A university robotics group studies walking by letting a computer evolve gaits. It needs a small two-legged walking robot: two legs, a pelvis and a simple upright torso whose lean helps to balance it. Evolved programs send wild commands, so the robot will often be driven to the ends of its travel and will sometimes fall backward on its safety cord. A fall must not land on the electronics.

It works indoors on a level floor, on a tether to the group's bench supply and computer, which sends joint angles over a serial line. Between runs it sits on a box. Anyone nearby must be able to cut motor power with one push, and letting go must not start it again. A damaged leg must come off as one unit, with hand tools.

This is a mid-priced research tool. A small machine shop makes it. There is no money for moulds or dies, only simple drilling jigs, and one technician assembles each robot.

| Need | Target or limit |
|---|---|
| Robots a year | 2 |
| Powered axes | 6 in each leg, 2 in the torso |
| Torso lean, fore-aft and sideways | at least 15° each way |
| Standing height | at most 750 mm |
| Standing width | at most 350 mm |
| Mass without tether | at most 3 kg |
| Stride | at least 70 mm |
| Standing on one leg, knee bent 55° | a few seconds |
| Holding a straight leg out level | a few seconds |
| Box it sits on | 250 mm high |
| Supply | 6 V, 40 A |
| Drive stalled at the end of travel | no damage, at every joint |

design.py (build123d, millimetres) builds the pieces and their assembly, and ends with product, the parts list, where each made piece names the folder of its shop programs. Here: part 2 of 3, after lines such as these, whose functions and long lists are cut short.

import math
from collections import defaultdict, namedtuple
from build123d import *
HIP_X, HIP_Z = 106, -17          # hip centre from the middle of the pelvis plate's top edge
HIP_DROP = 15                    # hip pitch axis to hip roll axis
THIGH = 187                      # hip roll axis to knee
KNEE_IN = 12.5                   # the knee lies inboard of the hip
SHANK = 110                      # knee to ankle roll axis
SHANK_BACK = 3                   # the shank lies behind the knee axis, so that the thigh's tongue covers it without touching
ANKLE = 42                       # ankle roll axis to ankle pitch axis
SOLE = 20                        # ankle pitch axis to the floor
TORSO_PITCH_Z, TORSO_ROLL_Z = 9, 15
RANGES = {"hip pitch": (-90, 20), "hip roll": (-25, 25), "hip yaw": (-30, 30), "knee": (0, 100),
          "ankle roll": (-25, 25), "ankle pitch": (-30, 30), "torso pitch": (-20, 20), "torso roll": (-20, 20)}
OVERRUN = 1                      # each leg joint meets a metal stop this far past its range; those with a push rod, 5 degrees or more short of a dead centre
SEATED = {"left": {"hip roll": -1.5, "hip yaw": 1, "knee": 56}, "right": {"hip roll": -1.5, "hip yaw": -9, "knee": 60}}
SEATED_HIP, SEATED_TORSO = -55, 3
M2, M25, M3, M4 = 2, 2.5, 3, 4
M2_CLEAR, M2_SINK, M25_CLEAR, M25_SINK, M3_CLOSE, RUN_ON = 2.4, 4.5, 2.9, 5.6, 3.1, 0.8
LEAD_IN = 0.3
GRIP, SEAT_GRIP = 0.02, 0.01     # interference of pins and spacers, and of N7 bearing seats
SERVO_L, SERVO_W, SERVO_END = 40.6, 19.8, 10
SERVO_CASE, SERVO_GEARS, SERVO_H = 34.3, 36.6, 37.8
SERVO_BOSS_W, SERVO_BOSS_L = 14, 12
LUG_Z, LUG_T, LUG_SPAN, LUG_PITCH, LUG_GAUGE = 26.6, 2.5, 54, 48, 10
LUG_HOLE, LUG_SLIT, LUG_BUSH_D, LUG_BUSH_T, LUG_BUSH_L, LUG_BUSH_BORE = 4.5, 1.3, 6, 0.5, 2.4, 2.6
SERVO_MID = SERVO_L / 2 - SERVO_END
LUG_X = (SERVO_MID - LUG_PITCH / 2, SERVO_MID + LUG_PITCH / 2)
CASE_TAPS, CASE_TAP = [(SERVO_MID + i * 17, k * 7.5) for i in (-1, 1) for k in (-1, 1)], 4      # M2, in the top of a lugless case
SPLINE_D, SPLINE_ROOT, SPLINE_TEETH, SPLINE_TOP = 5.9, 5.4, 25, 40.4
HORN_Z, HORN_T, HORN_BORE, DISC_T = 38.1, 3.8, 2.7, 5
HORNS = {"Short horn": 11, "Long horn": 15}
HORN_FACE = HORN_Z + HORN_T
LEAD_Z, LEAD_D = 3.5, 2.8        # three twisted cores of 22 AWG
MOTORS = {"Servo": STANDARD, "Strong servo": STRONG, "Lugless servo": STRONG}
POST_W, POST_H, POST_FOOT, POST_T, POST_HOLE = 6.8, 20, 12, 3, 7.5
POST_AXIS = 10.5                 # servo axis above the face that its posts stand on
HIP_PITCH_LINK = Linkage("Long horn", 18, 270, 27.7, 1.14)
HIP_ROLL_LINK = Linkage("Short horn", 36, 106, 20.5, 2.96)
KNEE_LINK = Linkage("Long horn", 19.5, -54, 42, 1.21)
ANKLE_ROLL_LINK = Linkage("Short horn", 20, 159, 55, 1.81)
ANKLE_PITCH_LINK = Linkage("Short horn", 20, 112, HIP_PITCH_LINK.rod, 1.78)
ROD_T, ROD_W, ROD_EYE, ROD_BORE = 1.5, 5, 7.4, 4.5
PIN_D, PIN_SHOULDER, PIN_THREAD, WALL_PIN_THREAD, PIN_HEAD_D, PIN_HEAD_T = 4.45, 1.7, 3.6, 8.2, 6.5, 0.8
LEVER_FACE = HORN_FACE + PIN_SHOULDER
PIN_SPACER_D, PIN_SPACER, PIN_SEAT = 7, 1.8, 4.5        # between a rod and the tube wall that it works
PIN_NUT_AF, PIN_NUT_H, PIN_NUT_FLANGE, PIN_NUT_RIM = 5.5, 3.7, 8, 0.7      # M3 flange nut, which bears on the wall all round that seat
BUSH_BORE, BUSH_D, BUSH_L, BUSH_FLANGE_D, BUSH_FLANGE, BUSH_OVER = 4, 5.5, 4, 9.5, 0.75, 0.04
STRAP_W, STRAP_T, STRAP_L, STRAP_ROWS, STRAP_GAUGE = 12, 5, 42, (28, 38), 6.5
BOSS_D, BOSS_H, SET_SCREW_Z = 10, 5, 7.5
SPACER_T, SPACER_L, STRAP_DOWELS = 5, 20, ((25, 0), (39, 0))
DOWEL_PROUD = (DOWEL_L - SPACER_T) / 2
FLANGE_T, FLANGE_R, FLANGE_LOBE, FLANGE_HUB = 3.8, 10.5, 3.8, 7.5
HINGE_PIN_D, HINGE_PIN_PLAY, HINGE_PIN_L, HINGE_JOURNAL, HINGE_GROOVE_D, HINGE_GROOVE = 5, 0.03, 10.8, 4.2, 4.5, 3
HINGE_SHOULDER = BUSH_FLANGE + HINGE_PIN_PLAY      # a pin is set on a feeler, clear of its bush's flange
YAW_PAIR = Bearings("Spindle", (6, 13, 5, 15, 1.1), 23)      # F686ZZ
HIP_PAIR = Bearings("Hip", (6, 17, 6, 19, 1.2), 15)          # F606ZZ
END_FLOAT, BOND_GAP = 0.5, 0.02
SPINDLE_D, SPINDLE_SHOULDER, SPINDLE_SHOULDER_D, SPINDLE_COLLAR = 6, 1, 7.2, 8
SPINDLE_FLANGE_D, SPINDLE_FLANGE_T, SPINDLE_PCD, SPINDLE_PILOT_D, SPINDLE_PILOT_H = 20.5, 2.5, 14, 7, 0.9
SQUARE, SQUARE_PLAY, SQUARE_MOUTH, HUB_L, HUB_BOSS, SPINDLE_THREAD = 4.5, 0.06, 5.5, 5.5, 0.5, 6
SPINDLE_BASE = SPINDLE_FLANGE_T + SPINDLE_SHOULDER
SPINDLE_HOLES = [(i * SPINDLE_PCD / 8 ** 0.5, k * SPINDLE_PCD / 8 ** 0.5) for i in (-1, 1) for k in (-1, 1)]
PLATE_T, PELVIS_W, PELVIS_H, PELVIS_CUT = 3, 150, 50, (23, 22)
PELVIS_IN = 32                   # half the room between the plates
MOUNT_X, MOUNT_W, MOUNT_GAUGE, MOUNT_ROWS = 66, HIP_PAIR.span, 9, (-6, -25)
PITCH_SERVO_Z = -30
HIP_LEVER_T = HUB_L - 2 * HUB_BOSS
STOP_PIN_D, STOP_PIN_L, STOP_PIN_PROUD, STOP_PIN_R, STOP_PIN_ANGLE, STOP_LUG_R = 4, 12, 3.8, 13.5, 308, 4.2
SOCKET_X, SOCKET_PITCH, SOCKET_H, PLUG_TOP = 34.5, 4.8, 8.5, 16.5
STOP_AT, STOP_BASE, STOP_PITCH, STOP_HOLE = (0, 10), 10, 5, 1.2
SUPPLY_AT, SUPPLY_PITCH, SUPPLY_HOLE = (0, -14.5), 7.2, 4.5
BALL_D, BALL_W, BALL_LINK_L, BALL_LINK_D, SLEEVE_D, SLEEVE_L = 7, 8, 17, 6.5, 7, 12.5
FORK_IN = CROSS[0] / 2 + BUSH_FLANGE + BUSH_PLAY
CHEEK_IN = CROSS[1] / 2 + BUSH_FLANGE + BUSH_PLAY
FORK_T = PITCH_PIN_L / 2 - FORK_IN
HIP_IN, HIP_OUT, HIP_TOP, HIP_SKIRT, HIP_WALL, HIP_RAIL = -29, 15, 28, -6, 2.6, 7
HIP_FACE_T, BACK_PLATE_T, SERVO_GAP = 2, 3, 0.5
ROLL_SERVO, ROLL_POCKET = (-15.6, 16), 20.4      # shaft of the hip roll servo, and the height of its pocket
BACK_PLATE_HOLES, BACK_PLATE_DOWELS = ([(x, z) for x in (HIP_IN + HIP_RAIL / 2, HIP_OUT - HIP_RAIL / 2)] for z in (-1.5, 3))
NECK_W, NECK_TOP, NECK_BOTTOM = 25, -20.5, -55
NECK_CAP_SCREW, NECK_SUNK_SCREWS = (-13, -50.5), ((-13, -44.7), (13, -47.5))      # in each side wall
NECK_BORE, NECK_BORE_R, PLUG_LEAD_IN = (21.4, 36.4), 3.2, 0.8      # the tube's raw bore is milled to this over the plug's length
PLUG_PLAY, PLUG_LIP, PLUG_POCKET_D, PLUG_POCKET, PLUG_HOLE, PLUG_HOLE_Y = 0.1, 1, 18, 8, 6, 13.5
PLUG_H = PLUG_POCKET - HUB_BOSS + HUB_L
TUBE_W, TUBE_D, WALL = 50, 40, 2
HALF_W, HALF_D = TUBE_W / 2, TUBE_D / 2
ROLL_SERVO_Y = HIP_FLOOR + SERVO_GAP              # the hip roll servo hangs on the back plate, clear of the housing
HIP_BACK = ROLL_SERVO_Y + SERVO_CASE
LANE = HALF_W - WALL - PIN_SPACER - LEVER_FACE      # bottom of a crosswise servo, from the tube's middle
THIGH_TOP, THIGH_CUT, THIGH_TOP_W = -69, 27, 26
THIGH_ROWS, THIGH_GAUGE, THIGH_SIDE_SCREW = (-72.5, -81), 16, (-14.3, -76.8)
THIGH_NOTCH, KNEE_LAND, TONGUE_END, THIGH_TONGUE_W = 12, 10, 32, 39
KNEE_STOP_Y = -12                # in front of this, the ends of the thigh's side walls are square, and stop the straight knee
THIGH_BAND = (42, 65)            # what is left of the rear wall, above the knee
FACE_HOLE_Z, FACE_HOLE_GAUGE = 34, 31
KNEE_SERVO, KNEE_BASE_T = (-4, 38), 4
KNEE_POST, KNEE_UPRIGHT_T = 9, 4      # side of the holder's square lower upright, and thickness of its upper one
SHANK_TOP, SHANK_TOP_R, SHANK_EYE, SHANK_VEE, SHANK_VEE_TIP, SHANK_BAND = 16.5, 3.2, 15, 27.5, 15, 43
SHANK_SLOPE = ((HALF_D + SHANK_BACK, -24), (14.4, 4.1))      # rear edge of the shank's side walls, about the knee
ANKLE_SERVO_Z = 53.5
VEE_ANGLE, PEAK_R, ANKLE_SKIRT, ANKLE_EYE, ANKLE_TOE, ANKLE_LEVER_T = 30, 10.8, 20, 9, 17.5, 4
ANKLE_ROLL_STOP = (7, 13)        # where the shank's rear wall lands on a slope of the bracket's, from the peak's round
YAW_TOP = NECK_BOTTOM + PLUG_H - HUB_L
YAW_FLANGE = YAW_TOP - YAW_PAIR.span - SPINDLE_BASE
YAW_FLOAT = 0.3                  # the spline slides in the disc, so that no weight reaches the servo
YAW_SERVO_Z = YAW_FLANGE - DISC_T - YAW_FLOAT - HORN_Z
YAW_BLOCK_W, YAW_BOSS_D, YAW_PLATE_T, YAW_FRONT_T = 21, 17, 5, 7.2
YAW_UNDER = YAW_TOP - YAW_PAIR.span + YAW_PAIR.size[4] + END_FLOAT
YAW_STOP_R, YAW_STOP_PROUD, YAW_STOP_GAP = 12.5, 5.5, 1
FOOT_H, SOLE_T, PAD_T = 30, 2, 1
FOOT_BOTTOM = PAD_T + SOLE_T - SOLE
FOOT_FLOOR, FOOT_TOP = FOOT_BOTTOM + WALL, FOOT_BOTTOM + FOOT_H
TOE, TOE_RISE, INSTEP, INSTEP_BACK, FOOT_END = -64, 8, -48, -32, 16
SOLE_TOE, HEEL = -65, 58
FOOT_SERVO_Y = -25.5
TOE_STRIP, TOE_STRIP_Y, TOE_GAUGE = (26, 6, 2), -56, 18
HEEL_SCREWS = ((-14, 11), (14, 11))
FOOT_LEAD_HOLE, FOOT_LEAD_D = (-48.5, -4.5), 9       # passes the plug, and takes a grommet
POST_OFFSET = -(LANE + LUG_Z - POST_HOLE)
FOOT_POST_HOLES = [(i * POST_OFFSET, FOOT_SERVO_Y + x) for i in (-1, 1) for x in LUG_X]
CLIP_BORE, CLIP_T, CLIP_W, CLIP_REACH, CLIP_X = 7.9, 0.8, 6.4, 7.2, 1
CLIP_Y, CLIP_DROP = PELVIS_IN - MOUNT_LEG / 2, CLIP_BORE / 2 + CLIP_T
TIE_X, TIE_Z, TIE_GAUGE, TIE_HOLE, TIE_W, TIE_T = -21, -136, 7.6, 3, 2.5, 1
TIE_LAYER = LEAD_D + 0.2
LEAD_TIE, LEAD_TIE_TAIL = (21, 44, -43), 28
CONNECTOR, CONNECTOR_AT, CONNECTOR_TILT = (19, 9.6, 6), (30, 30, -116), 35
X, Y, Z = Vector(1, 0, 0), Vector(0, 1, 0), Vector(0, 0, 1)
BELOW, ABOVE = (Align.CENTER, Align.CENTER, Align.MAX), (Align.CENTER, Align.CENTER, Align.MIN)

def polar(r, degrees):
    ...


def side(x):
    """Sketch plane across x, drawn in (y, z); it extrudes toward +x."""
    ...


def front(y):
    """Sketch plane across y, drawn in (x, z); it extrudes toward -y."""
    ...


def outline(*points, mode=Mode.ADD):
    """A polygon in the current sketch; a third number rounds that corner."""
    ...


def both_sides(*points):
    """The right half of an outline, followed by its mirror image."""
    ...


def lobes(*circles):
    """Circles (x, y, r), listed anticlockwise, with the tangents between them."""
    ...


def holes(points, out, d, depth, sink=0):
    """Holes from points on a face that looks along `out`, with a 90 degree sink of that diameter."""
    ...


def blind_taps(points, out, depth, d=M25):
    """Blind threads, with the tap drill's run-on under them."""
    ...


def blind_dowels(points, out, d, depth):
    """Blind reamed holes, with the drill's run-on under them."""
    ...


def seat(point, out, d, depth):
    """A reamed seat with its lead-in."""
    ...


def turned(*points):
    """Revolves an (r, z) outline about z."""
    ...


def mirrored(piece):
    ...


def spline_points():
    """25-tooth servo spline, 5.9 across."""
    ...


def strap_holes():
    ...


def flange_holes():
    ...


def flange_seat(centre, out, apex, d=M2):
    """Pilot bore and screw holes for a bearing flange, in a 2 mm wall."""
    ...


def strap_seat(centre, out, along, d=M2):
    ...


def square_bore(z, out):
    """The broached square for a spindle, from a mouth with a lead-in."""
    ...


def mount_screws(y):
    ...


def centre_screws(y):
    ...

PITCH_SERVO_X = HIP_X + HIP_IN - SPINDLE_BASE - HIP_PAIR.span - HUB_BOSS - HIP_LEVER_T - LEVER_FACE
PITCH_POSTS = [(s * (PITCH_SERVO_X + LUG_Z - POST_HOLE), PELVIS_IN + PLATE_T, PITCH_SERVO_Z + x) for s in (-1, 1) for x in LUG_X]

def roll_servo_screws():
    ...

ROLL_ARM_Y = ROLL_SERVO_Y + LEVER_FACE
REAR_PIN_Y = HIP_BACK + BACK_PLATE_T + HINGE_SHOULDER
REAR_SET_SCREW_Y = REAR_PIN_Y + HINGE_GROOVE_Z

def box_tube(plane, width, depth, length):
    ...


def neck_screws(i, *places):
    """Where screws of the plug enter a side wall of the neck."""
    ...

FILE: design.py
def make_neck_plug():
    """The neck stands on its lip, and is screwed to it in two rows. The yaw block's boss turns in its pocket; a pin before it stops hip yaw."""
    wide, deep = (size - PLUG_PLAY for size in NECK_BORE)
    with BuildPart() as plug:
        Box(NECK_W, TUBE_D, PLUG_LIP, align=ABOVE)
        with BuildSketch():
            RectangleRounded(wide, deep, NECK_BORE_R + LEAD_IN)
        extrude(amount=PLUG_H)
        chamfer(plug.edges().group_by(Axis.Z)[-1], PLUG_LEAD_IN)
        holes([(0, 0, 0)], -Z, PLUG_POCKET_D, PLUG_POCKET)
        with Locations((0, 0, PLUG_POCKET)):
            Cylinder(SPINDLE_COLLAR / 2, HUB_BOSS, align=BELOW)
        square_bore(PLUG_H - HUB_L, -Z)
        holes([(0, PLUG_HOLE_Y, PLUG_H)], Z, PLUG_HOLE, PLUG_H - PLUG_LIP)
        blind_dowels([(0, -YAW_STOP_R, 0)], -Z, STOP_PIN_D - GRIP, STOP_PIN_L - YAW_STOP_PROUD)
        for i in (-1, 1):
            blind_taps([(i * wide / 2, y, z - NECK_BOTTOM) for y, z in (NECK_CAP_SCREW, *NECK_SUNK_SCREWS)], X * i, 4.7)
    return plug.part


# ---- Thigh, drawn about the hip roll axis
def yaw_block_screws():
    return [(i * THIGH_GAUGE / 2, -HALF_D, z) for z in THIGH_ROWS for i in (-1, 1)]


def knee_holder_screws():
    return [(i * FACE_HOLE_GAUGE / 2 - KNEE_IN, -HALF_D, FACE_HOLE_Z - THIGH) for i in (-1, 1)]


def knee_land():
    """Where the rear edge of the shank's side walls lies on the thigh's, with the knee at its stop: two points about the knee."""
    corner, eye = (Vector(point).rotate(Axis.Z, RANGES["knee"][1] + OVERRUN) for point in SHANK_SLOPE)
    slope = (corner.Y - eye.Y) / (corner.X - eye.X)
    return [(y, corner.Y + (y - corner.X) * slope) for y in (HALF_D, HALF_D - KNEE_LAND)]


def make_thigh_left():
    outer, inner, end = HALF_W - KNEE_IN, -HALF_W - KNEE_IN, -THIGH - TONGUE_END
    with BuildPart() as thigh:
        box_tube(Plane(origin=(-KNEE_IN, 0, end)), TUBE_W, TUBE_D, THIGH_TOP - end)
        with BuildSketch(front(HALF_D)):        # inner top corner
            outline((outer - THIGH_TOP_W, THIGH_TOP), (inner, THIGH_TOP), (inner, THIGH_TOP - THIGH_CUT))
        extrude(amount=TUBE_D, mode=Mode.SUBTRACT)
        with BuildSketch(side(inner)):          # everything behind the tongue; the side walls' ends stop the knee, bent and straight
            outline((WALL - HALF_D, end), (HALF_D, end), *[(y, z - THIGH) for y, z in knee_land()], (KNEE_STOP_Y, THIGH_NOTCH - THIGH),
                    (WALL - HALF_D, THIGH_NOTCH - THIGH))
        extrude(amount=TUBE_W, mode=Mode.SUBTRACT)
        for i in (-1, 1):                       # the tongue passes between the shank's side walls
            with BuildSketch(front(WALL - HALF_D)):
                edge, notch = i * THIGH_TONGUE_W / 2 - KNEE_IN, THIGH_NOTCH - THIGH
                outline((edge, end), (edge, notch, 1.6), (edge + i * HALF_W, notch), (edge + i * HALF_W, end))
            extrude(amount=WALL, mode=Mode.SUBTRACT)
        with BuildSketch(front(HALF_D)):        # open back for the servos and leads
            for low, high in ((THIGH_BAND[1] - THIGH, 0), (end, THIGH_BAND[0] - THIGH)):
                with Locations((-KNEE_IN, (low + high) / 2)):
                    RectangleRounded(TUBE_W - 2 * WALL, high - low, 4.2)
        extrude(amount=WALL, mode=Mode.SUBTRACT)
        holes(yaw_block_screws() + knee_holder_screws(), -Y, M25_CLEAR, WALL)
        holes([(outer, *THIGH_SIDE_SCREW)], X, M25_CLEAR, WALL, M25_SINK)
        holes([(TIE_X + i * TIE_GAUGE / 2, HALF_D, TIE_Z) for i in (-1, 1)], Y, TIE_HOLE, WALL)
        strap_seat((outer, 0, -THIGH), X, Z)
        strap_seat((inner, 0, -THIGH), -X, Z)
    return thigh.part


def make_thigh_right():
    return mirrored(make_thigh_left())


def make_yaw_block():
    """Holds the yaw bearings, and the yaw servo by its lugs under them. The round ends of the groove before its boss stop hip yaw."""
    top, under = YAW_TOP - YAW_PAIR.size[4], YAW_UNDER
    deck, lug, face, back = under + YAW_PLATE_T, YAW_SERVO_Z + LUG_Z + LUG_T, WALL - HALF_D, LUG_X[1] + POST_W / 2
    with BuildPart() as block:
        with BuildSketch(side(-YAW_BLOCK_W / 2)):
            outline((face, lug), (face + YAW_FRONT_T, lug), (face + YAW_FRONT_T, under, 3.2), (11.5, under, 5), (back - POST_W, lug + 8.5, 3.2), (back - POST_W, lug), (back, lug),
                    (back, lug + 9.5), (12, deck), (-13, deck), (face, THIGH_TOP))
        extrude(amount=YAW_BLOCK_W)
        with Locations((0, 0, deck)):
            Cylinder(YAW_BOSS_D / 2, top - deck, align=ABOVE)
        ease = 0.2
        end = RANGES["hip yaw"][1] + OVERRUN - math.degrees(ease / YAW_STOP_R)
        with BuildSketch(Plane.XY.offset(deck)):
            lobes((0, 0, YAW_BOSS_D / 2 + 1), (-9.3, -11, 1), (9.3, -11, 1))
            SlotArc(Edge.make_circle(YAW_STOP_R, start_angle=-90 - end, end_angle=-90 + end), STOP_PIN_D + 2 * ease, mode=Mode.SUBTRACT)
        extrude(amount=NECK_BOTTOM - YAW_STOP_GAP - deck)
        for z, out in ((top, Z), (under, -Z)):
            seat((0, 0, z), out, YAW_PAIR.size[1] + BOND_GAP, top - under)
        holes([(x, face, z) for x, _, z in yaw_block_screws()], -Y, M25, YAW_FRONT_T)
        for i in (-1, 1):
            blind_taps([(i * YAW_BLOCK_W / 2, *THIGH_SIDE_SCREW)], X * i, 5)
        blind_taps([(i * LUG_GAUGE / 2, y, lug) for i in (-1, 1) for y in LUG_X], -Z, 4.2)
    return block.part


def make_knee_holder_left():
    """Drawn about the knee axis: a base on the thigh's front wall, and an upright under each lug.

    The lower one, beside the shaft, takes most of the rod's force; the base tapers toward the upper one."""
    face, lug = WALL - HALF_D, -LANE - LUG_Z
    low, high = KNEE_SERVO[1] + LUG_X[0] + POST_W / 2 - KNEE_POST, KNEE_SERVO[1] + LUG_X[1] + POST_W / 2
    lower_holes, upper_holes = ([(lug, KNEE_SERVO[0] + i * LUG_GAUGE / 2, KNEE_SERVO[1] + x) for i in (-1, 1)] for x in LUG_X)
    reach, bar, flank = FACE_HOLE_GAUGE / 2 + 3.5, 5, lug + KNEE_POST
    with BuildPart() as holder:
        with BuildSketch(front(face + KNEE_BASE_T)):
            outline((lug, low), (flank, low), (flank, FACE_HOLE_Z - bar, 3.2), (reach, FACE_HOLE_Z - bar, 2), (reach, FACE_HOLE_Z + bar, 2),
                    (flank, FACE_HOLE_Z + bar, 8), (lug + KNEE_UPRIGHT_T, high), (lug, high), (lug, FACE_HOLE_Z + bar, 8), (-reach, FACE_HOLE_Z + bar, 2),
                    (-reach, FACE_HOLE_Z - bar, 2), (lug, FACE_HOLE_Z - bar, 8))
        extrude(amount=KNEE_BASE_T)
        for z, wide, thick in ((low, KNEE_POST, KNEE_POST), (high - POST_W, POST_W, KNEE_UPRIGHT_T)):
            with BuildSketch(side(lug)):
                with Locations((face, z)):
                    Rectangle(KNEE_SERVO[0] + 8.5 - face, wide, align=Align.MIN)
            extrude(amount=thick)
        blind_taps(lower_holes, -X, 4.2)
        holes(upper_holes, -X, M25, KNEE_UPRIGHT_T)
        holes([(i * FACE_HOLE_GAUGE / 2, face, FACE_HOLE_Z) for i in (-1, 1)], -Y, M25, KNEE_BASE_T)
    return holder.part


def make_knee_holder_right():
    return mirrored(make_knee_holder_left())


# ---- Shank, ankle and foot; each is drilled on both sides, so that one piece serves either leg
ANKLE_SERVO_Y = WALL - HALF_D + ANKLE_LEVER_T + LEVER_FACE


def shank_post_screws(x):
    return [(x, ANKLE_SERVO_Y - LUG_Z + POST_HOLE, ANKLE_SERVO_Z + z) for z in LUG_X]


def ankle_roll_land():
    """Where the shank's rear wall lies on a slope of the bracket's, with ankle roll at its stop: two points about the roll axis."""
    lean = RANGES["ankle roll"][1] + OVERRUN - VEE_ANGLE
    return [tuple(Vector(along, PEAK_R).rotate(Axis.Z, lean))[:2] for along in ANKLE_ROLL_STOP]


def make_shank():
    """Drawn about the ankle roll axis."""
    top, knee_y, flat = SHANK + SHANK_EYE, -SHANK_BACK, HALF_W - (SHANK_VEE - SHANK_VEE_TIP) / math.tan(math.radians(VEE_ANGLE))
    pin = Vector(0, *polar(KNEE_LINK.lever, KNEE_LINK.angle)) + (0, knee_y, SHANK)
    shoulder = [Vector(y, THIGH_NOTCH).rotate(Axis.Z, OVERRUN - RANGES["knee"][0]) for y in (0, -HALF_D)]
    near, far = ankle_roll_land()
    with BuildPart() as shank:
        box_tube(Plane.XY.offset(SHANK_VEE_TIP), TUBE_W, TUBE_D, top - SHANK_VEE_TIP)
        with BuildSketch(side(-HALF_W)):        # the side walls rise to an eye round the knee, and to a shoulder that meets the thigh's
            outline((-HALF_D, 0), (HALF_D, 0), *[(knee_y + y, SHANK + z) for y, z in SHANK_SLOPE], *[(knee_y + p.X, SHANK + p.Y) for p in shoulder])
            with Locations((knee_y, SHANK)):
                Circle(SHANK_EYE)
        extrude(amount=TUBE_W, mode=Mode.INTERSECT)
        with BuildSketch(front(HALF_D)):        # the vee leaves room for ankle roll
            outline(*both_sides((flat, SHANK_VEE_TIP), (HALF_W, SHANK_VEE), (HALF_W, top)))
        extrude(amount=TUBE_D, mode=Mode.INTERSECT)
        with BuildSketch(front(HALF_D)):        # two lugs of the rear wall stop ankle roll
            root = SHANK_VEE - (HALF_W - far[0]) * math.tan(math.radians(VEE_ANGLE))
            outline(*both_sides((near[0] - 4, SHANK_VEE_TIP, 3.2), near, far, (far[0], root, 3.2), (HALF_W, SHANK_VEE)))
        extrude(amount=WALL)
        with BuildSketch(front(WALL - HALF_D)):     # the front wall ends behind the thigh's tongue
            with Locations((0, SHANK - SHANK_TOP)):
                RectangleRounded(TUBE_W - 2 * WALL, top, SHANK_TOP_R, align=(Align.CENTER, Align.MIN))
        extrude(amount=WALL, mode=Mode.SUBTRACT)
        with BuildSketch(front(HALF_D)):        # open back; the servo stands out through it
            with Locations((0, SHANK_BAND)):
                RectangleRounded(TUBE_W - 2 * WALL, top, 2.2, align=(Align.CENTER, Align.MIN))
        extrude(amount=WALL, mode=Mode.SUBTRACT)
        for i in (-1, 1):
            strap_seat((0, i * HALF_D, 0), Y * i, Z)
            flange_seat((i * HALF_W, knee_y, SHANK), X * i, -Z)
            holes([pin + X * i * HALF_W], X * i, PIN_SEAT, WALL)
            holes(shank_post_screws(i * HALF_W), X * i, M25_CLEAR, WALL, M25_SINK)
    return shank.part


def ankle_pitch_land():
    """The edge of the bracket's side wall that lies on the foot's floor, with ankle pitch at its stop: its two ends, about the pitch axis."""
    lean = math.radians(RANGES["ankle pitch"][1] + OVERRUN)
    middle = FOOT_FLOOR / math.cos(lean)
    return [((-ANKLE_EYE - middle) / math.tan(lean), -ANKLE_EYE), (ANKLE_TOE, middle + ANKLE_TOE * math.tan(lean))]


def make_ankle_bracket():
    """Drawn about the ankle roll axis: peaked front and rear walls, and side walls that reach down to the pitch axis.

    There each side wall widens to a toe and a heel, which stop ankle pitch on the foot's floor."""
    peak = PEAK_R / math.cos(math.radians(VEE_ANGLE))
    shoulder, skirt, bottom = peak - HALF_W * math.tan(math.radians(VEE_ANGLE)), ANKLE_SKIRT - ANKLE, -ANKLE - ANKLE_EYE
    pin = Vector(0, *polar(ANKLE_PITCH_LINK.lever, ANKLE_PITCH_LINK.angle)) - Z * ANKLE
    with BuildPart() as bracket:
        box_tube(Plane.XY.offset(bottom), TUBE_W, TUBE_D, PEAK_R - bottom)
        with BuildSketch(front(HALF_D)):
            outline((-HALF_W, bottom), (HALF_W, bottom), (HALF_W, shoulder), (0, peak, PEAK_R), (-HALF_W, shoulder))
        extrude(amount=TUBE_D, mode=Mode.INTERSECT)
        with BuildSketch(side(-HALF_W)):
            outline(*both_sides(*[(y, z - ANKLE) for y, z in ankle_pitch_land()], (ANKLE_TOE, -ANKLE - 3), (14.5, 2 - ANKLE, 3.2), (14.5, skirt, 3.2),
                                (HALF_D, skirt), (HALF_D, peak)))
        extrude(amount=TUBE_W, mode=Mode.INTERSECT)
        flange_seat((0, -HALF_D, 0), -Y, -Z, M2_CLEAR)
        flange_seat((0, HALF_D, 0), Y, -Z)
        for i in (-1, 1):
            flange_seat((i * HALF_W, 0, -ANKLE), X * i, Z)
            holes([pin + X * i * HALF_W], X * i, PIN_SEAT, WALL)
    return bracket.part


def toe_screws(z):
    return [(i * TOE_GAUGE / 2, TOE_STRIP_Y, z) for i in (-1, 1)]


def make_foot_frame():
    """Drawn about the ankle pitch axis: a toe box with sloping cheeks, and its floor running back under the servo."""
    with BuildPart() as frame:
        box_tube(front(FOOT_END).shift_origin((0, FOOT_END, FOOT_BOTTOM + FOOT_H / 2)), TUBE_W, FOOT_H, FOOT_END - TOE)
        with BuildSketch(side(-HALF_W)):
            outline((TOE, FOOT_BOTTOM), (FOOT_END, FOOT_BOTTOM), (FOOT_END, FOOT_FLOOR), (-18.5, FOOT_FLOOR, 5.2), (-22, -6), (-22, 0), (-24, 4.5), (-28, 6),
                    (INSTEP_BACK, FOOT_TOP - WALL), (INSTEP_BACK, FOOT_TOP), (INSTEP, FOOT_TOP), (TOE, FOOT_BOTTOM + TOE_RISE))
        extrude(amount=TUBE_W, mode=Mode.INTERSECT)
        with BuildSketch(Plane.XY.offset(FOOT_TOP)):        # clears the roll flange when the toe is up
            with Locations((0, INSTEP_BACK)):
                RectangleRounded(14, 9, 4.2)
        extrude(amount=-WALL, mode=Mode.SUBTRACT)
        with BuildSketch(Plane.XY.offset(FOOT_FLOOR)):
            with Locations((0, FOOT_SERVO_Y + SERVO_MID)):
                RectangleRounded(36, 36, 5)
        extrude(amount=-WALL, mode=Mode.SUBTRACT)
        holes([(x, y, FOOT_FLOOR) for x, y in FOOT_POST_HOLES], Z, M25_CLEAR, WALL)
        holes(toe_screws(FOOT_FLOOR), Z, M2_CLEAR, WALL)
        holes([(x, y, FOOT_FLOOR) for x, y in HEEL_SCREWS], Z, M2, WALL)
        for i in (-1, 1):
            strap_seat((i * HALF_W, 0, 0), X * i, -Y)
            holes([(i * HALF_W, *FOOT_LEAD_HOLE)], X * i, FOOT_LEAD_D, WALL)
    return frame.part


def sole_outline():
    outline(*both_sides((HALF_W, SOLE_TOE, 2), (HALF_W, HEEL, 6)))


def make_sole():
    with BuildPart() as sole:
        with BuildSketch():
            sole_outline()
        extrude(amount=SOLE_T)
        holes([(x, y, 0) for x, y in FOOT_POST_HOLES], -Z, M25_CLEAR, SOLE_T, M25_SINK)
        holes([(x, y, 0) for x, y in HEEL_SCREWS] + toe_screws(0), -Z, M2_CLEAR, SOLE_T, M2_SINK)
    return sole.part


def make_sole_pad():
    """Rubber for grip."""
    with BuildPart() as pad:
        with BuildSketch():
            sole_outline()
        extrude(amount=PAD_T)
    return pad.part


def make_toe_strip():
    """The nut of the sole's two front screws."""
    with BuildPart() as strip:
        with BuildSketch():
            RectangleRounded(*TOE_STRIP[:2], 1)
        extrude(amount=TOE_STRIP[2])
        holes([(i * TOE_GAUGE / 2, 0, TOE_STRIP[2]) for i in (-1, 1)], Z, M2, TOE_STRIP[2])
    return strip.part


# ---- Bought parts
def servo_case(lugs):
    """With slit lugs, or without them and with four threads in its top."""
    with BuildPart() as case:
        with BuildSketch():
            with Locations((SERVO_MID, 0)):
                RectangleRounded(SERVO_L, SERVO_W, 2)
        extrude(amount=SERVO_CASE)
        for z in (6, 23):                       # seams of the bottom cover and the gear cap
            with BuildSketch(Plane.XY.offset(z)):
                with Locations((SERVO_MID, 0)):
                    Rectangle(2 * SERVO_L, 2 * SERVO_W)
                    RectangleRounded(SERVO_L - 0.6, SERVO_W - 0.6, 1.7, mode=Mode.SUBTRACT)
            extrude(amount=0.4, mode=Mode.SUBTRACT)
        with BuildSketch(Plane.XY.offset(SERVO_CASE)):
            with Locations((SERVO_BOSS_L / 2, 0)):
                SlotCenterToCenter(SERVO_BOSS_L, SERVO_BOSS_W)
        extrude(amount=SERVO_GEARS - SERVO_CASE)
        Cylinder(6, SERVO_H, align=ABOVE)
        if lugs:
            with BuildSketch(Plane.XY.offset(LUG_Z)):
                with Locations((SERVO_MID, 0)):
                    RectangleRounded(LUG_SPAN, 18, 1.5)
                    with GridLocations(LUG_SPAN, LUG_GAUGE, 2, 2):
                        Rectangle(LUG_SPAN - LUG_PITCH, LUG_SLIT, mode=Mode.SUBTRACT)
            extrude(amount=LUG_T)
            holes([(x, i * LUG_GAUGE / 2, LUG_Z + LUG_T) for x in LUG_X for i in (-1, 1)], Z, LUG_HOLE, LUG_T)
        else:
            holes([(x, y, SERVO_CASE) for x, y in CASE_TAPS], Z, M2, CASE_TAP)
        holes([(0, 0, SERVO_H)], Z, SPLINE_D + 0.06, 10)
        holes([(SERVO_MID + i * 17.3, k * 6.9, 0) for i in (-1, 1) for k in (-1, 1)], -Z, 3.6, 1)
    return case.part


def make_servo_case():
    return servo_case(True)


def make_lugless_servo_case():
    return servo_case(False)


def make_servo_output():
    with BuildPart() as output:
        with Locations((0, 0, HORN_Z)):
            Cylinder(SPLINE_D / 2, HORN_Z - SERVO_H + 10, align=BELOW)
        with BuildSketch(Plane.XY.offset(HORN_Z)):
            outline(*spline_points())
        extrude(amount=SPLINE_TOP - HORN_Z)
        holes([(0, 0, SPLINE_TOP)], Z, M25, 8)
    return output.part


def horn_socket():
    with BuildSketch() as socket:
        outline(*spline_points())
    extrude(socket.sketch, amount=SPLINE_TOP - HORN_Z, mode=Mode.SUBTRACT)
    holes([(0, 0, HORN_T)], Z, HORN_BORE, HORN_T, M25_SINK)


def horn(radius):
    with BuildPart() as arm:
        with BuildSketch():
            lobes((0, 0, 4.5), (radius, 0, 3.3))
        extrude(amount=HORN_T)
        horn_socket()
        holes([(radius, 0, HORN_T)], Z, M3, HORN_T)
    return arm.part


def make_disc_horn():
    with BuildPart() as disc:
        Cylinder(10, DISC_T, align=ABOVE)
        holes([(0, 0, DISC_T)], Z, SPINDLE_PILOT_D, DISC_T - HORN_T)
        horn_socket()
        holes([(x, y, DISC_T) for x, y in SPINDLE_HOLES], Z, M25, DISC_T)
    return disc.part


def outer_ring(bore, outside, width, flange_d, flange_t):
    """Of a flanged, shielded ball bearing; the flange seats on z = 0."""
    gap, low = bore / 2 + (outside - bore) / 6, flange_t - width
    with BuildPart() as ring:
        turned((gap + 0.05, low + 0.15), (gap + 0.9, low + 0.15), (gap + 0.9, low), (outside / 2, low), (outside / 2, 0), (flange_d / 2, 0), (flange_d / 2, flange_t),
               (gap + 0.9, flange_t), (gap + 0.9, flange_t - 0.15), (gap + 0.05, flange_t - 0.15))
    return ring.part


def inner_ring(bore, outside, width, flange_d, flange_t):
    with BuildPart() as ring:
        with Locations((0, 0, flange_t)):
            Cylinder(bore / 2 + (outside - bore) / 6, width, align=BELOW)
        holes([(0, 0, flange_t)], Z, bore, width)
    return ring.part


def make_bush():
    """The flange seats on z = 0."""
    bore, outside, low = (BUSH_BORE + BUSH_OVER) / 2, (BUSH_D + BUSH_OVER) / 2, BUSH_FLANGE - BUSH_L
    with BuildPart() as bush:
        turned((bore, low), (outside - LEAD_IN, low), (outside, low + LEAD_IN), (outside, 0), (BUSH_FLANGE_D / 2, 0), (BUSH_FLANGE_D / 2, BUSH_FLANGE),
               (bore, BUSH_FLANGE))
    return bush.part


def dowel(d, length):
    r, end = d / 2, d / 10
    with BuildPart() as pin:
        turned((0, 0), (r - end, 0), (r, end), (r, length - end), (r - end, length), (0, length))
    return pin.part


def make_link_ball():
    with BuildPart() as ball:
        Sphere(BALL_D / 2)
        Cylinder(1.85, BALL_W)
        holes([(0, 0, BALL_W / 2)], Z, 2.6, BALL_W)
    return ball.part


def make_link_socket():
    """The eye lies about z, the shank along +x."""
    with BuildPart() as socket:
        with BuildSketch():
            Circle(4.5)
            Rectangle(9, 6, align=(Align.MIN, Align.CENTER))
        extrude(amount=1.5, both=True)
        with BuildSketch():
            outline((6, 0), (6, 1.4), (8.5, BALL_LINK_D / 2), (BALL_LINK_L, BALL_LINK_D / 2), (BALL_LINK_L, 0))
        revolve(axis=Axis.X)
        Sphere(BALL_D / 2 + 0.03, mode=Mode.SUBTRACT)
        holes([(BALL_LINK_L, 0, 0)], X, M3, 8.5)
    return socket.part


def hex_socket(z, across, depth):
    with BuildSketch(Plane.XY.offset(z)) as key:
        RegularPolygon(across / 2, 6, major_radius=False)
    extrude(key.sketch, amount=-depth, mode=Mode.SUBTRACT)


def screw(head, length, d=M25):
    """Heads: "cap" ISO 4762, "button" ISO 7380 in M2.5, "sunk" ISO 10642 or "set" ISO 4026."""
    r, sink = d / 2, {M2: M2_SINK, M25: M25_SINK}[d] / 2
    cap = {M2: 1.9, M25: 2.25}[d]
    top = {"cap": [(r, 0), (cap, 0), (cap, d - 0.2), (cap - 0.2, d), (0, d)], "button": [(r, 0), (2.35, 0), (2.35, 0.3), (1.9, 0.95), (1, 1.4), (0, 1.4)],
           "sunk": [(r, r - sink), (sink, 0), (0, 0)], "set": [(r, 0), (0, 0)]}[head]
    with BuildPart() as part:
        turned((0, -length), (r - 0.3, -length), (r, 0.3 - length), *top)
        hex_socket(top[-1][1], 1.3 if (head, d) in (("set", M25), ("sunk", M2)) else 2 if (head, d) == ("cap", M25) else 1.5, 1)
    return part.part


def make_spindle_nut():
    with BuildPart() as nut:
        with BuildSketch():
            RegularPolygon(3.5, 6, major_radius=False)
        extrude(amount=3.2)
        Cylinder(3.3, 5, align=ABOVE)
        holes([(0, 0, 5)], Z, M4, 5)
    return nut.part


def make_pin_nut():
    with BuildPart() as nut:
        with BuildSketch():
            RegularPolygon(PIN_NUT_AF / 2, 6, major_radius=False)
        extrude(amount=PIN_NUT_H)
        turned((0, 0), (PIN_NUT_FLANGE / 2, 0), (PIN_NUT_FLANGE / 2, PIN_NUT_RIM), (0, 3 * PIN_NUT_RIM))
        holes([(0, 0, PIN_NUT_H)], Z, M3, PIN_NUT_H)
    return nut.part


def make_lead_clip():
    """Drawn shut, about its screw; it lies under z = 0."""
    with BuildPart() as clip:
        with BuildSketch(front(CLIP_W / 2)):
            outline((-CLIP_REACH, 0), (3.5, 0), (3.5, -2 * CLIP_T), (-CLIP_REACH, -2 * CLIP_T))
            with Locations((-CLIP_REACH, -CLIP_DROP)):
                Circle(CLIP_DROP)
                Circle(CLIP_BORE / 2, mode=Mode.SUBTRACT)
        extrude(amount=CLIP_W)
        holes([(0, 0, 0)], Z, M25_CLEAR, 2 * CLIP_T)
    return clip.part

def make_cable_tie():
    """Drawn tight about the middle of a wall, with a layer of leads on each face."""
    wide, deep = TIE_GAUGE - 1.6, WALL + 2 * TIE_LAYER
    with BuildPart() as tie:
        with BuildSketch():
            RectangleRounded(wide + 2 * TIE_T, deep + 2 * TIE_T, 2)
            RectangleRounded(wide, deep, 1, mode=Mode.SUBTRACT)
        extrude(amount=TIE_W / 2, both=True)
        with Locations((0, deep / 2 + 1.7)):
            Box(4, 3.4, 4.4)
    return tie.part


def make_lead_tie():
    """Drawn tight about two leads that run along z."""
    with BuildPart() as tie:
        with BuildSketch():
            SlotOverall(2 * (LEAD_D + TIE_T), LEAD_D + 2 * TIE_T)
            Rectangle(LEAD_TIE_TAIL, TIE_T, align=(Align.MIN, Align.CENTER))
            SlotOverall(2 * LEAD_D, LEAD_D, mode=Mode.SUBTRACT)
        extrude(amount=TIE_W / 2, both=True)
        with Locations((LEAD_D + 2.2, 0)):
            Box(3.4, 4, 4.4)
    return tie.part


def make_lead_connector():
    """Plug and socket, mated along x, with the lead's way through them."""
    length, wide, thick = CONNECTOR
    with BuildPart() as connector:
        with BuildSketch(side(-length / 2)):
            RectangleRounded(wide, thick, 0.8)
        extrude(amount=length - 5)
        Box(length, wide - 1.6, thick - 1.6)
        holes([X * length / 2], X, LEAD_D, length)
    return connector.part


def make_grommet():
    """Its groove lies between z = 0 and the wall's inner face."""
    groove = FOOT_LEAD_D / 2
    with BuildPart() as grommet:
        turned((3, 1.5), (6, 1.5, 1), (6, 0), (groove, 0), (groove, -WALL), (6, -WALL), (6, -WALL - 1.5, 1), (3, -WALL - 1.5))
    return grommet.part


def plain_rod(d, length, align=ABOVE):
    with BuildPart() as rod:
        Cylinder(d / 2, length, align=align)
    return rod.part


def plug_outline(play):
    Rectangle(7.8 + play, 2.7 + play)
    with Locations((3.4, 1.4)):                 # the key
        Rectangle(1 + play, 0.8 + play)


def make_servo_socket():
    with BuildPart() as socket:
        Box(9.6, 4.3, SOCKET_H, align=ABOVE)
        with BuildSketch(Plane.XY.offset(2.5)):
            plug_outline(0)
        extrude(amount=SOCKET_H, mode=Mode.SUBTRACT)
    return socket.part


def make_servo_plug():
    with BuildPart() as plug:
        with BuildSketch(Plane.XY.offset(2.5)):
            plug_outline(GRIP)
        extrude(amount=PLUG_TOP - 2.5)
    return plug.part


def make_supply_socket():
    """XT60: one end is bevelled, so that the tether's plug goes in one way only."""
    with BuildPart() as socket:
        for wall, floor, mode in ((0, 0, Mode.ADD), (0.8, 8, Mode.SUBTRACT)):
            with BuildSketch(Plane.XY.offset(floor)):
                x, y, bevel = 7.8 - wall, 4.1 - wall, 2.5 - wall / 2
                outline((x, y), (bevel - x, y), (-x, y - bevel), (-x, bevel - y), (bevel - x, -y), (x, -y))
            extrude(amount=16 - floor, mode=mode)
        with GridLocations(SUPPLY_PITCH, 0, 2, 1):
            Cylinder(1.75, 15, align=ABOVE)
    return socket.part


def make_stop_button():
    """A blow opens its contact and latches it; only a twist of the mushroom shuts it again."""
    with BuildPart() as button:
        Box(STOP_BASE, STOP_BASE, 14, align=ABOVE)
        turned((0, 14), (4, 14), (4, 21), (8.5, 21), (8.5, 26, 2), (0, 27.5))
    return button.part


# ---- Frames, copies and the order of assembly
PLACES, BODIES, JOINS, JOINTS, LOOPS, DRIVES, CABLES = defaultdict(list), {"pelvis": []}, [], [], [], [], []


def numbers(vector):
    return [round(v, 4) for v in vector]


class Frame:
    """Axes fixed to a body. The right leg's are the mirror image of the left leg's, so that one set of sizes places both."""

    def __init__(self, body, origin, x=X, y=Y, z=Z):
        self.body, self.origin, self.x, self.y, self.z = body, Vector(origin), x, y, z
        self.hand = round(x.cross(y).dot(z))

    def way(self, v):
        v = Vector(v)
        return self.x * v.X + self.y * v.Y + self.z * v.Z

    def point(self, p):
        return self.origin + self.way(p)

    def own(self, v):
        return Vector(v.dot(self.x), v.dot(self.y), v.dot(self.z))

    def at(self, origin=(0, 0, 0), z=Z, x=None, body=None):
        x = x or (Y if abs(z.X) > 0.9 else X)
        return Frame(body or self.body, self.point(origin), self.way(x), self.way(z.cross(x)), self.way(z))

    def turned(self, axis, degrees, body=None):
        axes = [self.way(v.rotate(Axis((0, 0, 0), axis), degrees)) for v in (X, Y, Z)]
        return Frame(body or self.body, self.origin, *axes)

    def fit(self, piece, mirror_in="y"):
        """Places a copy here and gives its name. A mirrored frame flips the axis that the piece is symmetric or handed in."""
        x, z = (v * (self.hand if mirror_in == name else 1) for v, name in ((self.x, "x"), (self.z, "z")))
        PLACES[piece].append(Plane(origin=self.origin, x_dir=x, z_dir=z).location)
        name = f"{piece}-{len(PLACES[piece])}"
        BODIES.setdefault(self.body, []).append(name)
        return name

    def hinge(self, name, axis, degrees=0, limits=None, body=None):
        """Adds a hinge at the origin and gives the frame that it moves."""
        joint = {"name": name, "type": "hinge", "on": self.body, "moves": body or name, "at": numbers(self.origin), "axis": numbers(self.way(axis) * self.hand)}
        if limits:
            joint["range"] = [round(v - degrees, 1) for v in limits]
        JOINTS.append(joint)
        return self.turned(axis, degrees, body or name)


class Group:
    """What is built aside, step by step."""

    def __init__(self, name, *first):
        self.name, self.steps = name, [{"put": list(first)}]

    def put(self, what, *moves):
        """Adds copies or a group; the moves lead from their place outward."""
        if isinstance(what, Group):
            self.steps.append({"group": what.name, "steps": what.steps})
            what = "@" + what.name
        step = {"put": [what] if isinstance(what, str) else list(what)}
        if len(moves) > 1:
            step["path"] = [numbers(move) for move in moves]
        else:
            step |= {"from": numbers(moves[0].normalized()), "travel": round(moves[0].length, 1)}
        self.steps.append(step)

    def screws(self, piece, frame, points, out, travel=16):
        self.put([frame.at(p, out).fit(piece) for p in points], frame.way(out) * travel)

    def bearing(self, kind, frame, housing, turns_with, join, travel=8):
        outer, inner = frame.fit(f"{kind} bearing"), frame.at(body=turns_with).fit(f"{kind} bearing race")
        JOINS.append([outer, housing, join])
        self.put([outer, inner], frame.z * travel)

    def press(self, piece, frames, host, *moves):
        """Presses a copy into the host at each of these frames."""
        names = [frame.fit(piece) for frame in frames]
        JOINS.extend([name, host, "press"] for name in names)
        self.put(names, *moves)


def drive(joint, servo, ratio, servos=1, **more):
    motor = MOTORS[servo[0].split("-")[0]]
    DRIVES.append({"joint": joint, "by": servo, "rated": round(motor.rated * ratio * servos, 2), "peak": round(motor.stall * ratio * servos, 2),
                   "speed": round(motor.speed / ratio), **more})


def crank_angle(radius, rod, end, lean):
    """The angle of a crank about z whose rod reaches `end`; of the two answers, the one toward `lean`."""
    reach = math.hypot(end.X, end.Y)
    swing = math.acos((radius ** 2 + reach ** 2 + end.Z ** 2 - rod ** 2) / (2 * radius * reach))
    return math.degrees(math.atan2(end.Y, end.X) + math.copysign(swing, end.cross(lean).Z))


def lug_frames(seat, face):
    """At the four holes, on the lugs' upper face (1) or their lower one (-1)."""
    return [seat.at((x, i * LUG_GAUGE / 2, LUG_Z + LUG_T * (face > 0)), Z * face) for x in LUG_X for i in (-1, 1)]


def lug_screws(group, seat, face=1, travel=16):
    group.put([lug.at(Z * LUG_BUSH_T).fit("Button screw 6") for lug in lug_frames(seat, face)], seat.z * face * travel)


def servo_unit(name, seat, shaft, posts=None, case="Servo", post="Servo post", face=1):
    """A servo at `seat`, its output turned as `shaft`. `posts` is the way from the shaft to the face that they stand on."""
    servo = [seat.fit(case), shaft.fit(case + " output")]
    group = Group(name + " servo", *servo)
    if case != "Lugless servo":
        group.press("Lug bush", lug_frames(seat, face), servo[0], seat.z * face * 32)
    if posts:
        down = seat.own(posts)
        group.put([seat.at(Vector(x, 0, LUG_Z) + down * POST_AXIS, -down, -Z).fit(post) for x in LUG_X], seat.z * -30)
        lug_screws(group, seat)
    return group, servo


def rod_drive(name, link, rod, seat, lever, lean, posts=None, case="Servo", post="Servo post", pin="Rod pin", rod_first=True):
    """Servo, horn and push rod. `lever` is the frame on the lever's face at its pin, z toward the rod."""
    end = seat.own(lever.origin - seat.origin) - Z * LEVER_FACE
    shaft = seat.hinge(name + " horn", Z).turned(Z, crank_angle(HORNS[link.horn], link.rod, end, seat.own(lean)))
    group, servo = servo_unit(name, seat, shaft, posts, case, post)
    tip = shaft.at((HORNS[link.horn], 0, HORN_FACE))
    along = tip.own(lever.origin - tip.origin) - Z * PIN_SHOULDER
    eye = tip.hinge(name + " rod", Z).at((0, 0, (PIN_SHOULDER - ROD_T) / 2), Z, along.normalized())
    LOOPS.append({"between": [eye.body, lever.body], "at": numbers(lever.origin), "axis": numbers(seat.z)})
    drive(name, servo, link.ratio)
    parts = shaft.at((0, 0, HORN_Z)).fit(link.horn), eye.fit(rod), tip.fit("Rod pin"), lever.fit(pin)
    if rod_first:
        fit_horn_and_rod(group, parts, shaft)
    return group, shaft, parts


def fit_horn_and_rod(group, parts, shaft):
    horn_copy, rod, pin, _ = parts
    group.put(horn_copy, shaft.z * 10)
    group.screws("Sunk screw 6", shaft, [(0, 0, HORN_FACE)], Z)
    group.put(rod, shaft.z * 10)
    group.put(pin, shaft.z * 10)


def fit_flange(group, wall, screw_piece="Small sunk screw 6"):
    """`wall` lies on a wall's outer face at the axis, x toward the flange's apex."""
    flange = wall.fit("Bearing flange")
    unit = Group(flange + " with bush", flange)
    unit.press("Hinge bush", [wall.at(Z * FLANGE_T)], flange, wall.z * 8)
    group.put(unit, wall.z * 10)
    group.screws(screw_piece, wall, [(x, y, FLANGE_T) for x, y in flange_holes()], Z)


def fit_strap(group, wall, strap=None, screw_piece="Strap screw"):
    """`wall` lies in the plane of a wall's outer face at the axis, x along the strap."""
    spacer = wall.fit("Strap spacer")
    unit = Group(spacer + " with dowels", spacer)
    unit.press("Dowel", [wall.at((x, y, -DOWEL_PROUD)) for x, y in STRAP_DOWELS], spacer, wall.z * 10)
    group.put(unit, wall.z * 10)
    group.put(strap or wall.at((0, 0, SPACER_T)).fit("Strap"), wall.z * 10)
    group.screws(screw_piece, wall, [(x, y, SPACER_T + STRAP_T) for x, y in strap_holes()], Z)


def fit_hinge_pin(group, wall, out=-X):
    """`out` is the side of the boss that takes the set screw."""
    group.put(wall.at(Z * (FLANGE_T + HINGE_SHOULDER)).fit("Hinge pin"), wall.z * 16)
    group.screws("Set screw", wall, [out * (HINGE_GROOVE_D / 2 + 3) + Z * (SPACER_T + SET_SCREW_Z)], out, 6)


def fit_near_bearing(group, pair, spindle, housing, body, travel=8):
    """The one at the flange's end. `spindle` is the spindle's frame; the outer ring stays with `body`."""
    group.bearing(pair.name, spindle.at(Z * (SPINDLE_BASE + pair.size[4]), -Z, body=body), housing, spindle.body, "glue", travel)


def fit_bearing_spacer(group, pair, spindle):
    group.put(spindle.at(Z * (SPINDLE_BASE + pair.size[2])).fit(f"{pair.name} spacer"), spindle.z * (pair.span + 8))


def fit_far_bearing(group, pair, spindle, housing, body):
    """The one at the nut's end."""
    group.bearing(pair.name, spindle.at(Z * (SPINDLE_BASE + pair.span - pair.size[4]), body=body), housing, spindle.body, "glue", 20)


def fit_spindle(group, piece, spindle, screw_piece):
    group.put(spindle.fit(piece), spindle.z * 10)
    group.screws(screw_piece, spindle, [(x, y, SPINDLE_FLANGE_T) for x, y in SPINDLE_HOLES], Z, 36)


def fit_pin_spacer(group, lever, tube, way_out):
    group.press("Pin spacer", [lever.at(Z * -PIN_SPACER)], tube, lever.z * 4, way_out)


def fit_wall_pin(group, lever, pin, way_out):
    """The pin comes through the tube's open back, the nut from outside."""
    group.put(pin, lever.z * 11, way_out)
    group.put(lever.at(Z * (-PIN_SPACER - WALL), -Z).fit("Pin nut"), lever.z * -16)


def level_sole(angles):
    """Adds the ankle angles that lay the sole level, and gives how far the sole is then under the pelvis."""
    f = Frame("", (0, 0, HIP_Z)).turned(X, angles["hip pitch"]).at(-Z * HIP_DROP).turned(Y, angles["hip roll"]).turned(Z, angles["hip yaw"])
    f = f.at((-KNEE_IN, 0, -THIGH)).turned(X, angles["knee"]).at((0, SHANK_BACK, -SHANK))
    up = f.own(Z)
    ankle = {"ankle roll": math.degrees(math.atan2(up.X, up.Z)), "ankle pitch": -math.degrees(math.asin(up.Y))}
    return angles | ankle, SOLE - f.turned(Y, ankle["ankle roll"]).point(-Z * ANKLE).Z


SEAT_HEIGHT = level_sole(SEATED["left"] | {"hip pitch": SEATED_HIP})[1]


def leg_pose(angles):
    """All six angles of a seated leg whose level sole is on the floor, from its hip roll, hip yaw and knee."""
    low, high = RANGES["hip pitch"][0], -angles["knee"] / 2
    for _ in range(30):
        pose, drop = level_sole(angles | {"hip pitch": (low + high) / 2})
        low, high = (low, pose["hip pitch"]) if drop > SEAT_HEIGHT else (pose["hip pitch"], high)
    return pose


def build_foot(leg, foot, ankle):
    group = Group(f"{leg} foot", foot.fit("Foot frame", "x"))
    pin = Vector(PIN_SPACER + WALL - HALF_W, *polar(ANKLE_PITCH_LINK.lever, ANKLE_PITCH_LINK.angle)) - Z * ANKLE
    lever, seat = ankle.at(pin, X), foot.at((-LANE, FOOT_SERVO_Y, FOOT_FLOOR + POST_AXIS), -X, Y)
    servo, _, parts = rod_drive(f"{leg} ankle pitch", ANKLE_PITCH_LINK, "Pitch rod", seat, lever, foot.z, -foot.z, pin="Wall pin")
    group.put(servo, foot.y * 70)
    under = FOOT_BOTTOM - SOLE_T
    sole = foot.at((0, 0, under)).fit("Sole", "x")
    group.put(sole, foot.z * -10)
    group.screws("Sunk screw 8", foot, [(POST_OFFSET, FOOT_SERVO_Y + x, under) for x in LUG_X], -Z)
    group.put(foot.at((0, TOE_STRIP_Y, FOOT_FLOOR)).fit("Toe strip"), foot.y * -20)
    group.screws("Small sunk screw 6", foot, toe_screws(under), -Z)
    group.screws("Small sunk screw 4", foot, [(x, y, under) for x, y in HEEL_SCREWS], -Z)
    pad = foot.at(-Z * SOLE).fit("Sole pad", "x")
    JOINS.append([pad, sole, "glue"])
    group.put(pad, foot.z * -10)
    if leg == "right":                          # only this foot's lead comes from outside
        group.put(foot.at((HALF_W, *FOOT_LEAD_HOLE), X).fit("Grommet"), foot.x * 8)
    walls = [foot.at(X * i * HALF_W, X * i, -Y) for i in (-1, 1)]
    for wall in walls:
        fit_strap(group, wall)
    return group, walls, lever, parts[3], seat


def build_lower_leg(leg, shin, ankle, foot, knee_lever):
    """Shank, ankle bracket and foot. `shin` is the shank's frame at the ankle roll axis."""
    shank = shin.fit("Shank", "x")
    group = Group(f"{leg} leg", shank)
    fit_pin_spacer(group, knee_lever, shank, shin.y * 30)
    for i in (-1, 1):
        fit_flange(group, shin.at((i * HALF_W, -SHANK_BACK, SHANK), X * i, -Z))
    x, z = polar(ANKLE_ROLL_LINK.lever, ANKLE_ROLL_LINK.angle)
    roll_lever, roll_seat = ankle.at((x, WALL - HALF_D + ANKLE_LEVER_T, z), Y), shin.at((HALF_W - WALL - POST_AXIS, ANKLE_SERVO_Y, ANKLE_SERVO_Z), -Y, Z)
    servo, _, parts = rod_drive(f"{leg} ankle roll", ANKLE_ROLL_LINK, "Ankle roll rod", roll_seat, roll_lever, -shin.x, shin.x)
    group.put(servo, shin.way((-0.4, 0, 2)), shin.z * 42, shin.y * 50)
    group.screws("Sunk screw 5", shin, shank_post_screws(HALF_W), X)
    roll_walls = [shin.at(Y * i * HALF_D, Y * i, Z) for i in (-1, 1)]
    for wall in roll_walls:
        fit_strap(group, wall)

    foot_group, pitch_walls, pitch_lever, pitch_pin, pitch_seat = build_foot(leg, foot, ankle)
    tube = ankle.fit("Ankle bracket", "x")
    bracket = Group(f"{leg} ankle", tube)
    fit_pin_spacer(bracket, pitch_lever, tube, ankle.z * -30)
    bracket.put(ankle.at((0, WALL - HALF_D + ANKLE_LEVER_T / 2, 0), -Y, X).fit("Ankle lever", "z"), ankle.z * 30)
    fit_flange(bracket, ankle.at(-Y * HALF_D, -Y, -Z), "Small sunk screw 10")
    fit_flange(bracket, ankle.at(Y * HALF_D, Y, -Z))
    for i in (-1, 1):
        fit_flange(bracket, ankle.at((i * HALF_W, 0, -ANKLE), X * i, Z))
    group.put(bracket, shin.z * -40)
    for wall in roll_walls:
        fit_hinge_pin(group, wall, X)
    group.put(parts[3], ankle.y * 50)
    group.put(foot_group, ankle.z * -50)
    for wall in pitch_walls:
        fit_hinge_pin(group, wall)
    fit_wall_pin(group, pitch_lever, pitch_pin, ankle.way((0, 45, -4)))
    return group, roll_seat, pitch_seat


def build_thigh(leg, neck, thigh, knee_lever):
    group = Group(f"{leg} thigh", thigh.fit(f"Thigh {leg}", "x"))
    knee = thigh.at((-KNEE_IN, 0, -THIGH))
    knee_seat = knee.at((-LANE, *KNEE_SERVO), -X, Z)
    servo, _, parts = rod_drive(f"{leg} knee", KNEE_LINK, "Knee rod", knee_seat, knee_lever, thigh.y, case="Strong servo", pin="Wall pin")
    servo.put(knee.fit(f"Knee holder {leg}", "x"), thigh.y * -30)
    lug_screws(servo, knee_seat)
    group.put(servo, thigh.z * -120)
    group.screws("Black screw 5", thigh, knee_holder_screws(), -Y)

    yaw_seat, shaft, spindle = thigh.at(Z * YAW_SERVO_Z, Z, Y), neck.at(Z * YAW_SERVO_Z), neck.at(Z * YAW_FLANGE)
    block = thigh.fit("Yaw block", "x")
    yaw = Group(f"{leg} yaw unit", block)
    fit_far_bearing(yaw, YAW_PAIR, spindle, block, thigh.body)      # the upper bearing goes in first: its flange carries the body
    servo, copies = servo_unit(f"{leg} hip yaw", yaw_seat, shaft, case="Strong servo", face=-1)
    drive(f"{leg} hip yaw", copies, 1)
    servo.put(shaft.at(Z * (HORN_Z + YAW_FLOAT)).fit("Disc horn"), shaft.z * 10)
    fit_spindle(servo, "Spindle", spindle, "Sunk screw 6")
    fit_near_bearing(servo, YAW_PAIR, spindle, block, thigh.body, -36)
    fit_bearing_spacer(servo, YAW_PAIR, spindle)
    yaw.put(servo, thigh.z * -65)
    lug_screws(yaw, yaw_seat, -1, 36)
    group.put(yaw, thigh.z * 60)
    group.screws("Button screw 6", thigh, yaw_block_screws(), -Y)
    group.screws("Sunk screw 6", thigh, [(HALF_W - KNEE_IN, *THIGH_SIDE_SCREW)], X)
    plug = neck.at(Z * NECK_BOTTOM).fit("Neck plug", "x")
    plug_unit = Group(f"{leg} neck plug", plug)
    plug_unit.press("Stop pin", [neck.at((0, -YAW_STOP_R, NECK_BOTTOM - YAW_STOP_PROUD))], plug, neck.z * -14)
    group.put(plug_unit, neck.z * 22)
    group.put(neck.at(Z * (NECK_BOTTOM + PLUG_H)).fit("Spindle nut"), neck.z * 10)
    group.put(neck.fit("Neck", "x"), neck.z * 22)
    for i in (-1, 1):
        group.screws("Sunk screw 6", neck, neck_screws(i, *NECK_SUNK_SCREWS), X * i)
        group.screws("Neck screw", neck, neck_screws(i, NECK_CAP_SCREW), X * i)
    walls = [knee.at(X * i * HALF_W, X * i, Z) for i in (-1, 1)]
    for wall in walls:
        fit_strap(group, wall)
    return group, walls, parts[3], yaw_seat, knee_seat


def build_hip(leg, group, pelvis, hip, neck):
    """Adds the straps of the neck, the hip housing and the hip mount to the leg."""
    x, z = polar(HIP_ROLL_LINK.lever, HIP_ROLL_LINK.angle)
    lever, seat = neck.at((x, ROLL_ARM_Y, z), -Y), hip.at((ROLL_SERVO[0], ROLL_SERVO_Y, ROLL_SERVO[1]), Y, X)
    servo, shaft, parts = rod_drive(f"{leg} hip roll", HIP_ROLL_LINK, "Hip roll rod", seat, lever, hip.z, case="Lugless servo", rod_first=False)
    shell = hip.fit(f"Hip housing {leg}", "x")
    housing = Group(f"{leg} hip", shell)
    fit_flange(housing, hip.at(-Y * HALF_D, -Y, Z))
    spindle = hip.at((HIP_IN, 0, HIP_DROP), -X, -Z)
    fit_spindle(housing, "Hip spindle", spindle, "Sunk screw 5")
    outside = HIP_BACK + BACK_PLATE_T
    housing.press("Dowel", [hip.at((x, outside, z), -Y) for x, z in BACK_PLATE_DOWELS], shell, hip.y * 10)
    plate = hip.at(Y * (HIP_BACK + BACK_PLATE_T / 2), -Y, X).fit("Hip back plate", "z")
    back = Group(f"{leg} hip back", plate)
    back.press("Hinge bush", [hip.at(Y * outside, Y)], plate, hip.y * 8)
    back.put(servo, hip.y * -12)
    back.screws("Small sunk screw 6", hip, [(x, outside, z) for x, z in roll_servo_screws()], Y)
    housing.put(back, hip.y * 45)
    housing.screws("Button screw 8", hip, [(x, outside, z) for x, z in BACK_PLATE_HOLES], Y)
    fit_horn_and_rod(housing, parts, shaft)

    front_wall = neck.at(-Y * HALF_D, -Y, -Z)
    fit_strap(group, front_wall)
    group.put(neck.at(Y * (HALF_D - WALL), Y, -Z).fit("Nut plate"), neck.z * 24)
    fit_strap(group, neck.at(Y * HALF_D, Y, -Z), neck.fit(f"Roll lever {leg}", "x"), "Roll lever screw")
    group.put(housing, neck.z * 45)
    fit_hinge_pin(group, front_wall)
    group.put(neck.at(Y * REAR_PIN_Y, Y).fit("Hinge pin"), neck.y * 16)
    group.screws("Set screw", neck, [(HINGE_GROOVE_D / 2 + 3, REAR_SET_SCREW_Y, 0)], X, 6)
    group.put(parts[3], neck.y * -10)           # from the front, over the housing's roof

    block = pelvis.at((MOUNT_X, 0, HIP_Z)).fit(f"Hip mount {leg}", "x")
    mount = Group(f"{leg} hip mount", block)
    fit_near_bearing(mount, HIP_PAIR, spindle, block, pelvis.body)
    y, z = polar(STOP_PIN_R, STOP_PIN_ANGLE)
    mount.press("Stop pin", [pelvis.at((MOUNT_X - MOUNT_W / 2 - STOP_PIN_PROUD, y, HIP_Z + z), X)], block, pelvis.x * -14)
    group.put(mount, pelvis.x * -32)
    fit_bearing_spacer(group, HIP_PAIR, spindle)
    fit_far_bearing(group, HIP_PAIR, spindle, block, pelvis.body)
    return spindle, seat


def build_leg(leg, robot, pelvis):
    """Hangs one leg on the rear plate; gives its frames and its servos' seats."""
    a = leg_pose(SEATED[leg])

    def joint(frame, name, axis, body):
        return frame.hinge(f"{leg} {name}", axis, a[name], RANGES[name], f"{leg} {body}")

    hip = joint(pelvis.at((HIP_X, 0, HIP_Z)), "hip pitch", X, "hip").at(-Z * HIP_DROP)
    neck = joint(hip, "hip roll", Y, "neck")
    thigh = joint(neck, "hip yaw", Z, "thigh")
    shank = joint(thigh.at((-KNEE_IN, 0, -THIGH)), "knee", X, "shank")
    shin = shank.at((0, SHANK_BACK, -SHANK))
    ankle = joint(shin, "ankle roll", Y, "ankle")
    foot = joint(ankle.at(-Z * ANKLE), "ankle pitch", X, "foot")
    seats = {}

    knee_lever = shank.at((PIN_SPACER + WALL - HALF_W, *polar(KNEE_LINK.lever, KNEE_LINK.angle)), X)
    group, seats["ankle roll"], seats["ankle pitch"] = build_lower_leg(leg, shin, ankle, foot, knee_lever)
    thigh_group, knee_walls, knee_pin, seats["hip yaw"], seats["knee"] = build_thigh(leg, neck, thigh, knee_lever)
    group.put(thigh_group, thigh.z * 70)
    for wall in knee_walls:
        fit_hinge_pin(group, wall)
    fit_wall_pin(group, knee_lever, knee_pin, shank.y * 40)
    spindle, seats["hip roll"] = build_hip(leg, group, pelvis, hip, neck)

    # The linkage is closed while the leg is loose: the servo comes with its horn and rod, and the last pin goes into the lever from
    # inboard, where nothing stands before the driver. Leg and servo go onto the rear plate together, and come off it together.
    hub = spindle.at(Z * (SPINDLE_BASE + HIP_PAIR.span + HUB_L / 2))
    lever = hub.at((HIP_PITCH_LINK.lever, 0, HIP_LEVER_T / 2))
    seats["hip pitch"] = pelvis.at((PITCH_SERVO_X, PELVIS_IN - POST_AXIS, PITCH_SERVO_Z), X, Z)
    servo, _, parts = rod_drive(f"{leg} hip pitch", HIP_PITCH_LINK, "Pitch rod", seats["hip pitch"], lever, -pelvis.z, pelvis.y, "Strong servo", "Hip post")
    group.put(hub.fit("Hip lever", "z"), pelvis.x * -14)
    group.put(hub.at(Z * HUB_L / 2).fit("Spindle nut"), pelvis.x * -10)
    group.put(servo, pelvis.x * -20)
    group.put(parts[3], pelvis.x * -10)
    robot.put(group, pelvis.y * -80)
    robot.screws("Button screw 8", pelvis, mount_screws(PELVIS_IN + PLATE_T)[4:] + PITCH_POSTS[2:], Y)
    return {"pelvis": pelvis, "hip": hip, "thigh": thigh, "shank": shank, "ankle": ankle, "foot": foot}, seats


def build_torso_joint(robot, pelvis):
    cross = pelvis.at(Z * TORSO_PITCH_Z).hinge("torso pitch", X, 0, RANGES["torso pitch"], "torso cross")
    torso = cross.at(Z * (TORSO_ROLL_Z - TORSO_PITCH_Z)).hinge("torso roll", Y, SEATED_TORSO, RANGES["torso roll"], "torso")
    base, yoke, block = pelvis.fit("Torso base"), torso.fit("Torso yoke"), cross.fit("Torso cross")
    group, upper = Group("torso joint", base), Group("torso yoke", yoke)
    for unit, frame, axis, inside, host in ((group, pelvis.at(Z * TORSO_PITCH_Z), X, FORK_IN, base), (upper, torso, Y, CHEEK_IN, yoke)):
        for i in (-1, 1):
            bush = frame.at(axis * i * inside, axis * -i).fit("Torso bush")
            JOINS.append([bush, host, "press"])
            unit.put(bush, frame.way(axis) * -i * 5, frame.z * (20 if unit is group else -20))
    roll_pin = cross.at((0, -CHEEK_IN - FORK_T, TORSO_ROLL_Z - TORSO_PITCH_Z), Y).fit("Roll pin")
    pitch_pin = cross.at(X * (-FORK_IN - FORK_T), X).fit("Pitch pin")
    JOINS.extend([pin, block, "press"] for pin in (roll_pin, pitch_pin))
    upper.put(block, torso.z * -20)
    upper.put(roll_pin, torso.y * 25)
    group.put(upper, Z * 20)
    group.put(pitch_pin, X * 25)
    robot.put(group, Z * 30)
    robot.put([pelvis.at((x, 0, z), Y).fit("Pelvis spacer") for x, _, z in centre_screws(0)[2:]], Z * -20)
    robot.screws("Button screw 8", pelvis, centre_screws(PELVIS_IN + PLATE_T), Y)
    return torso
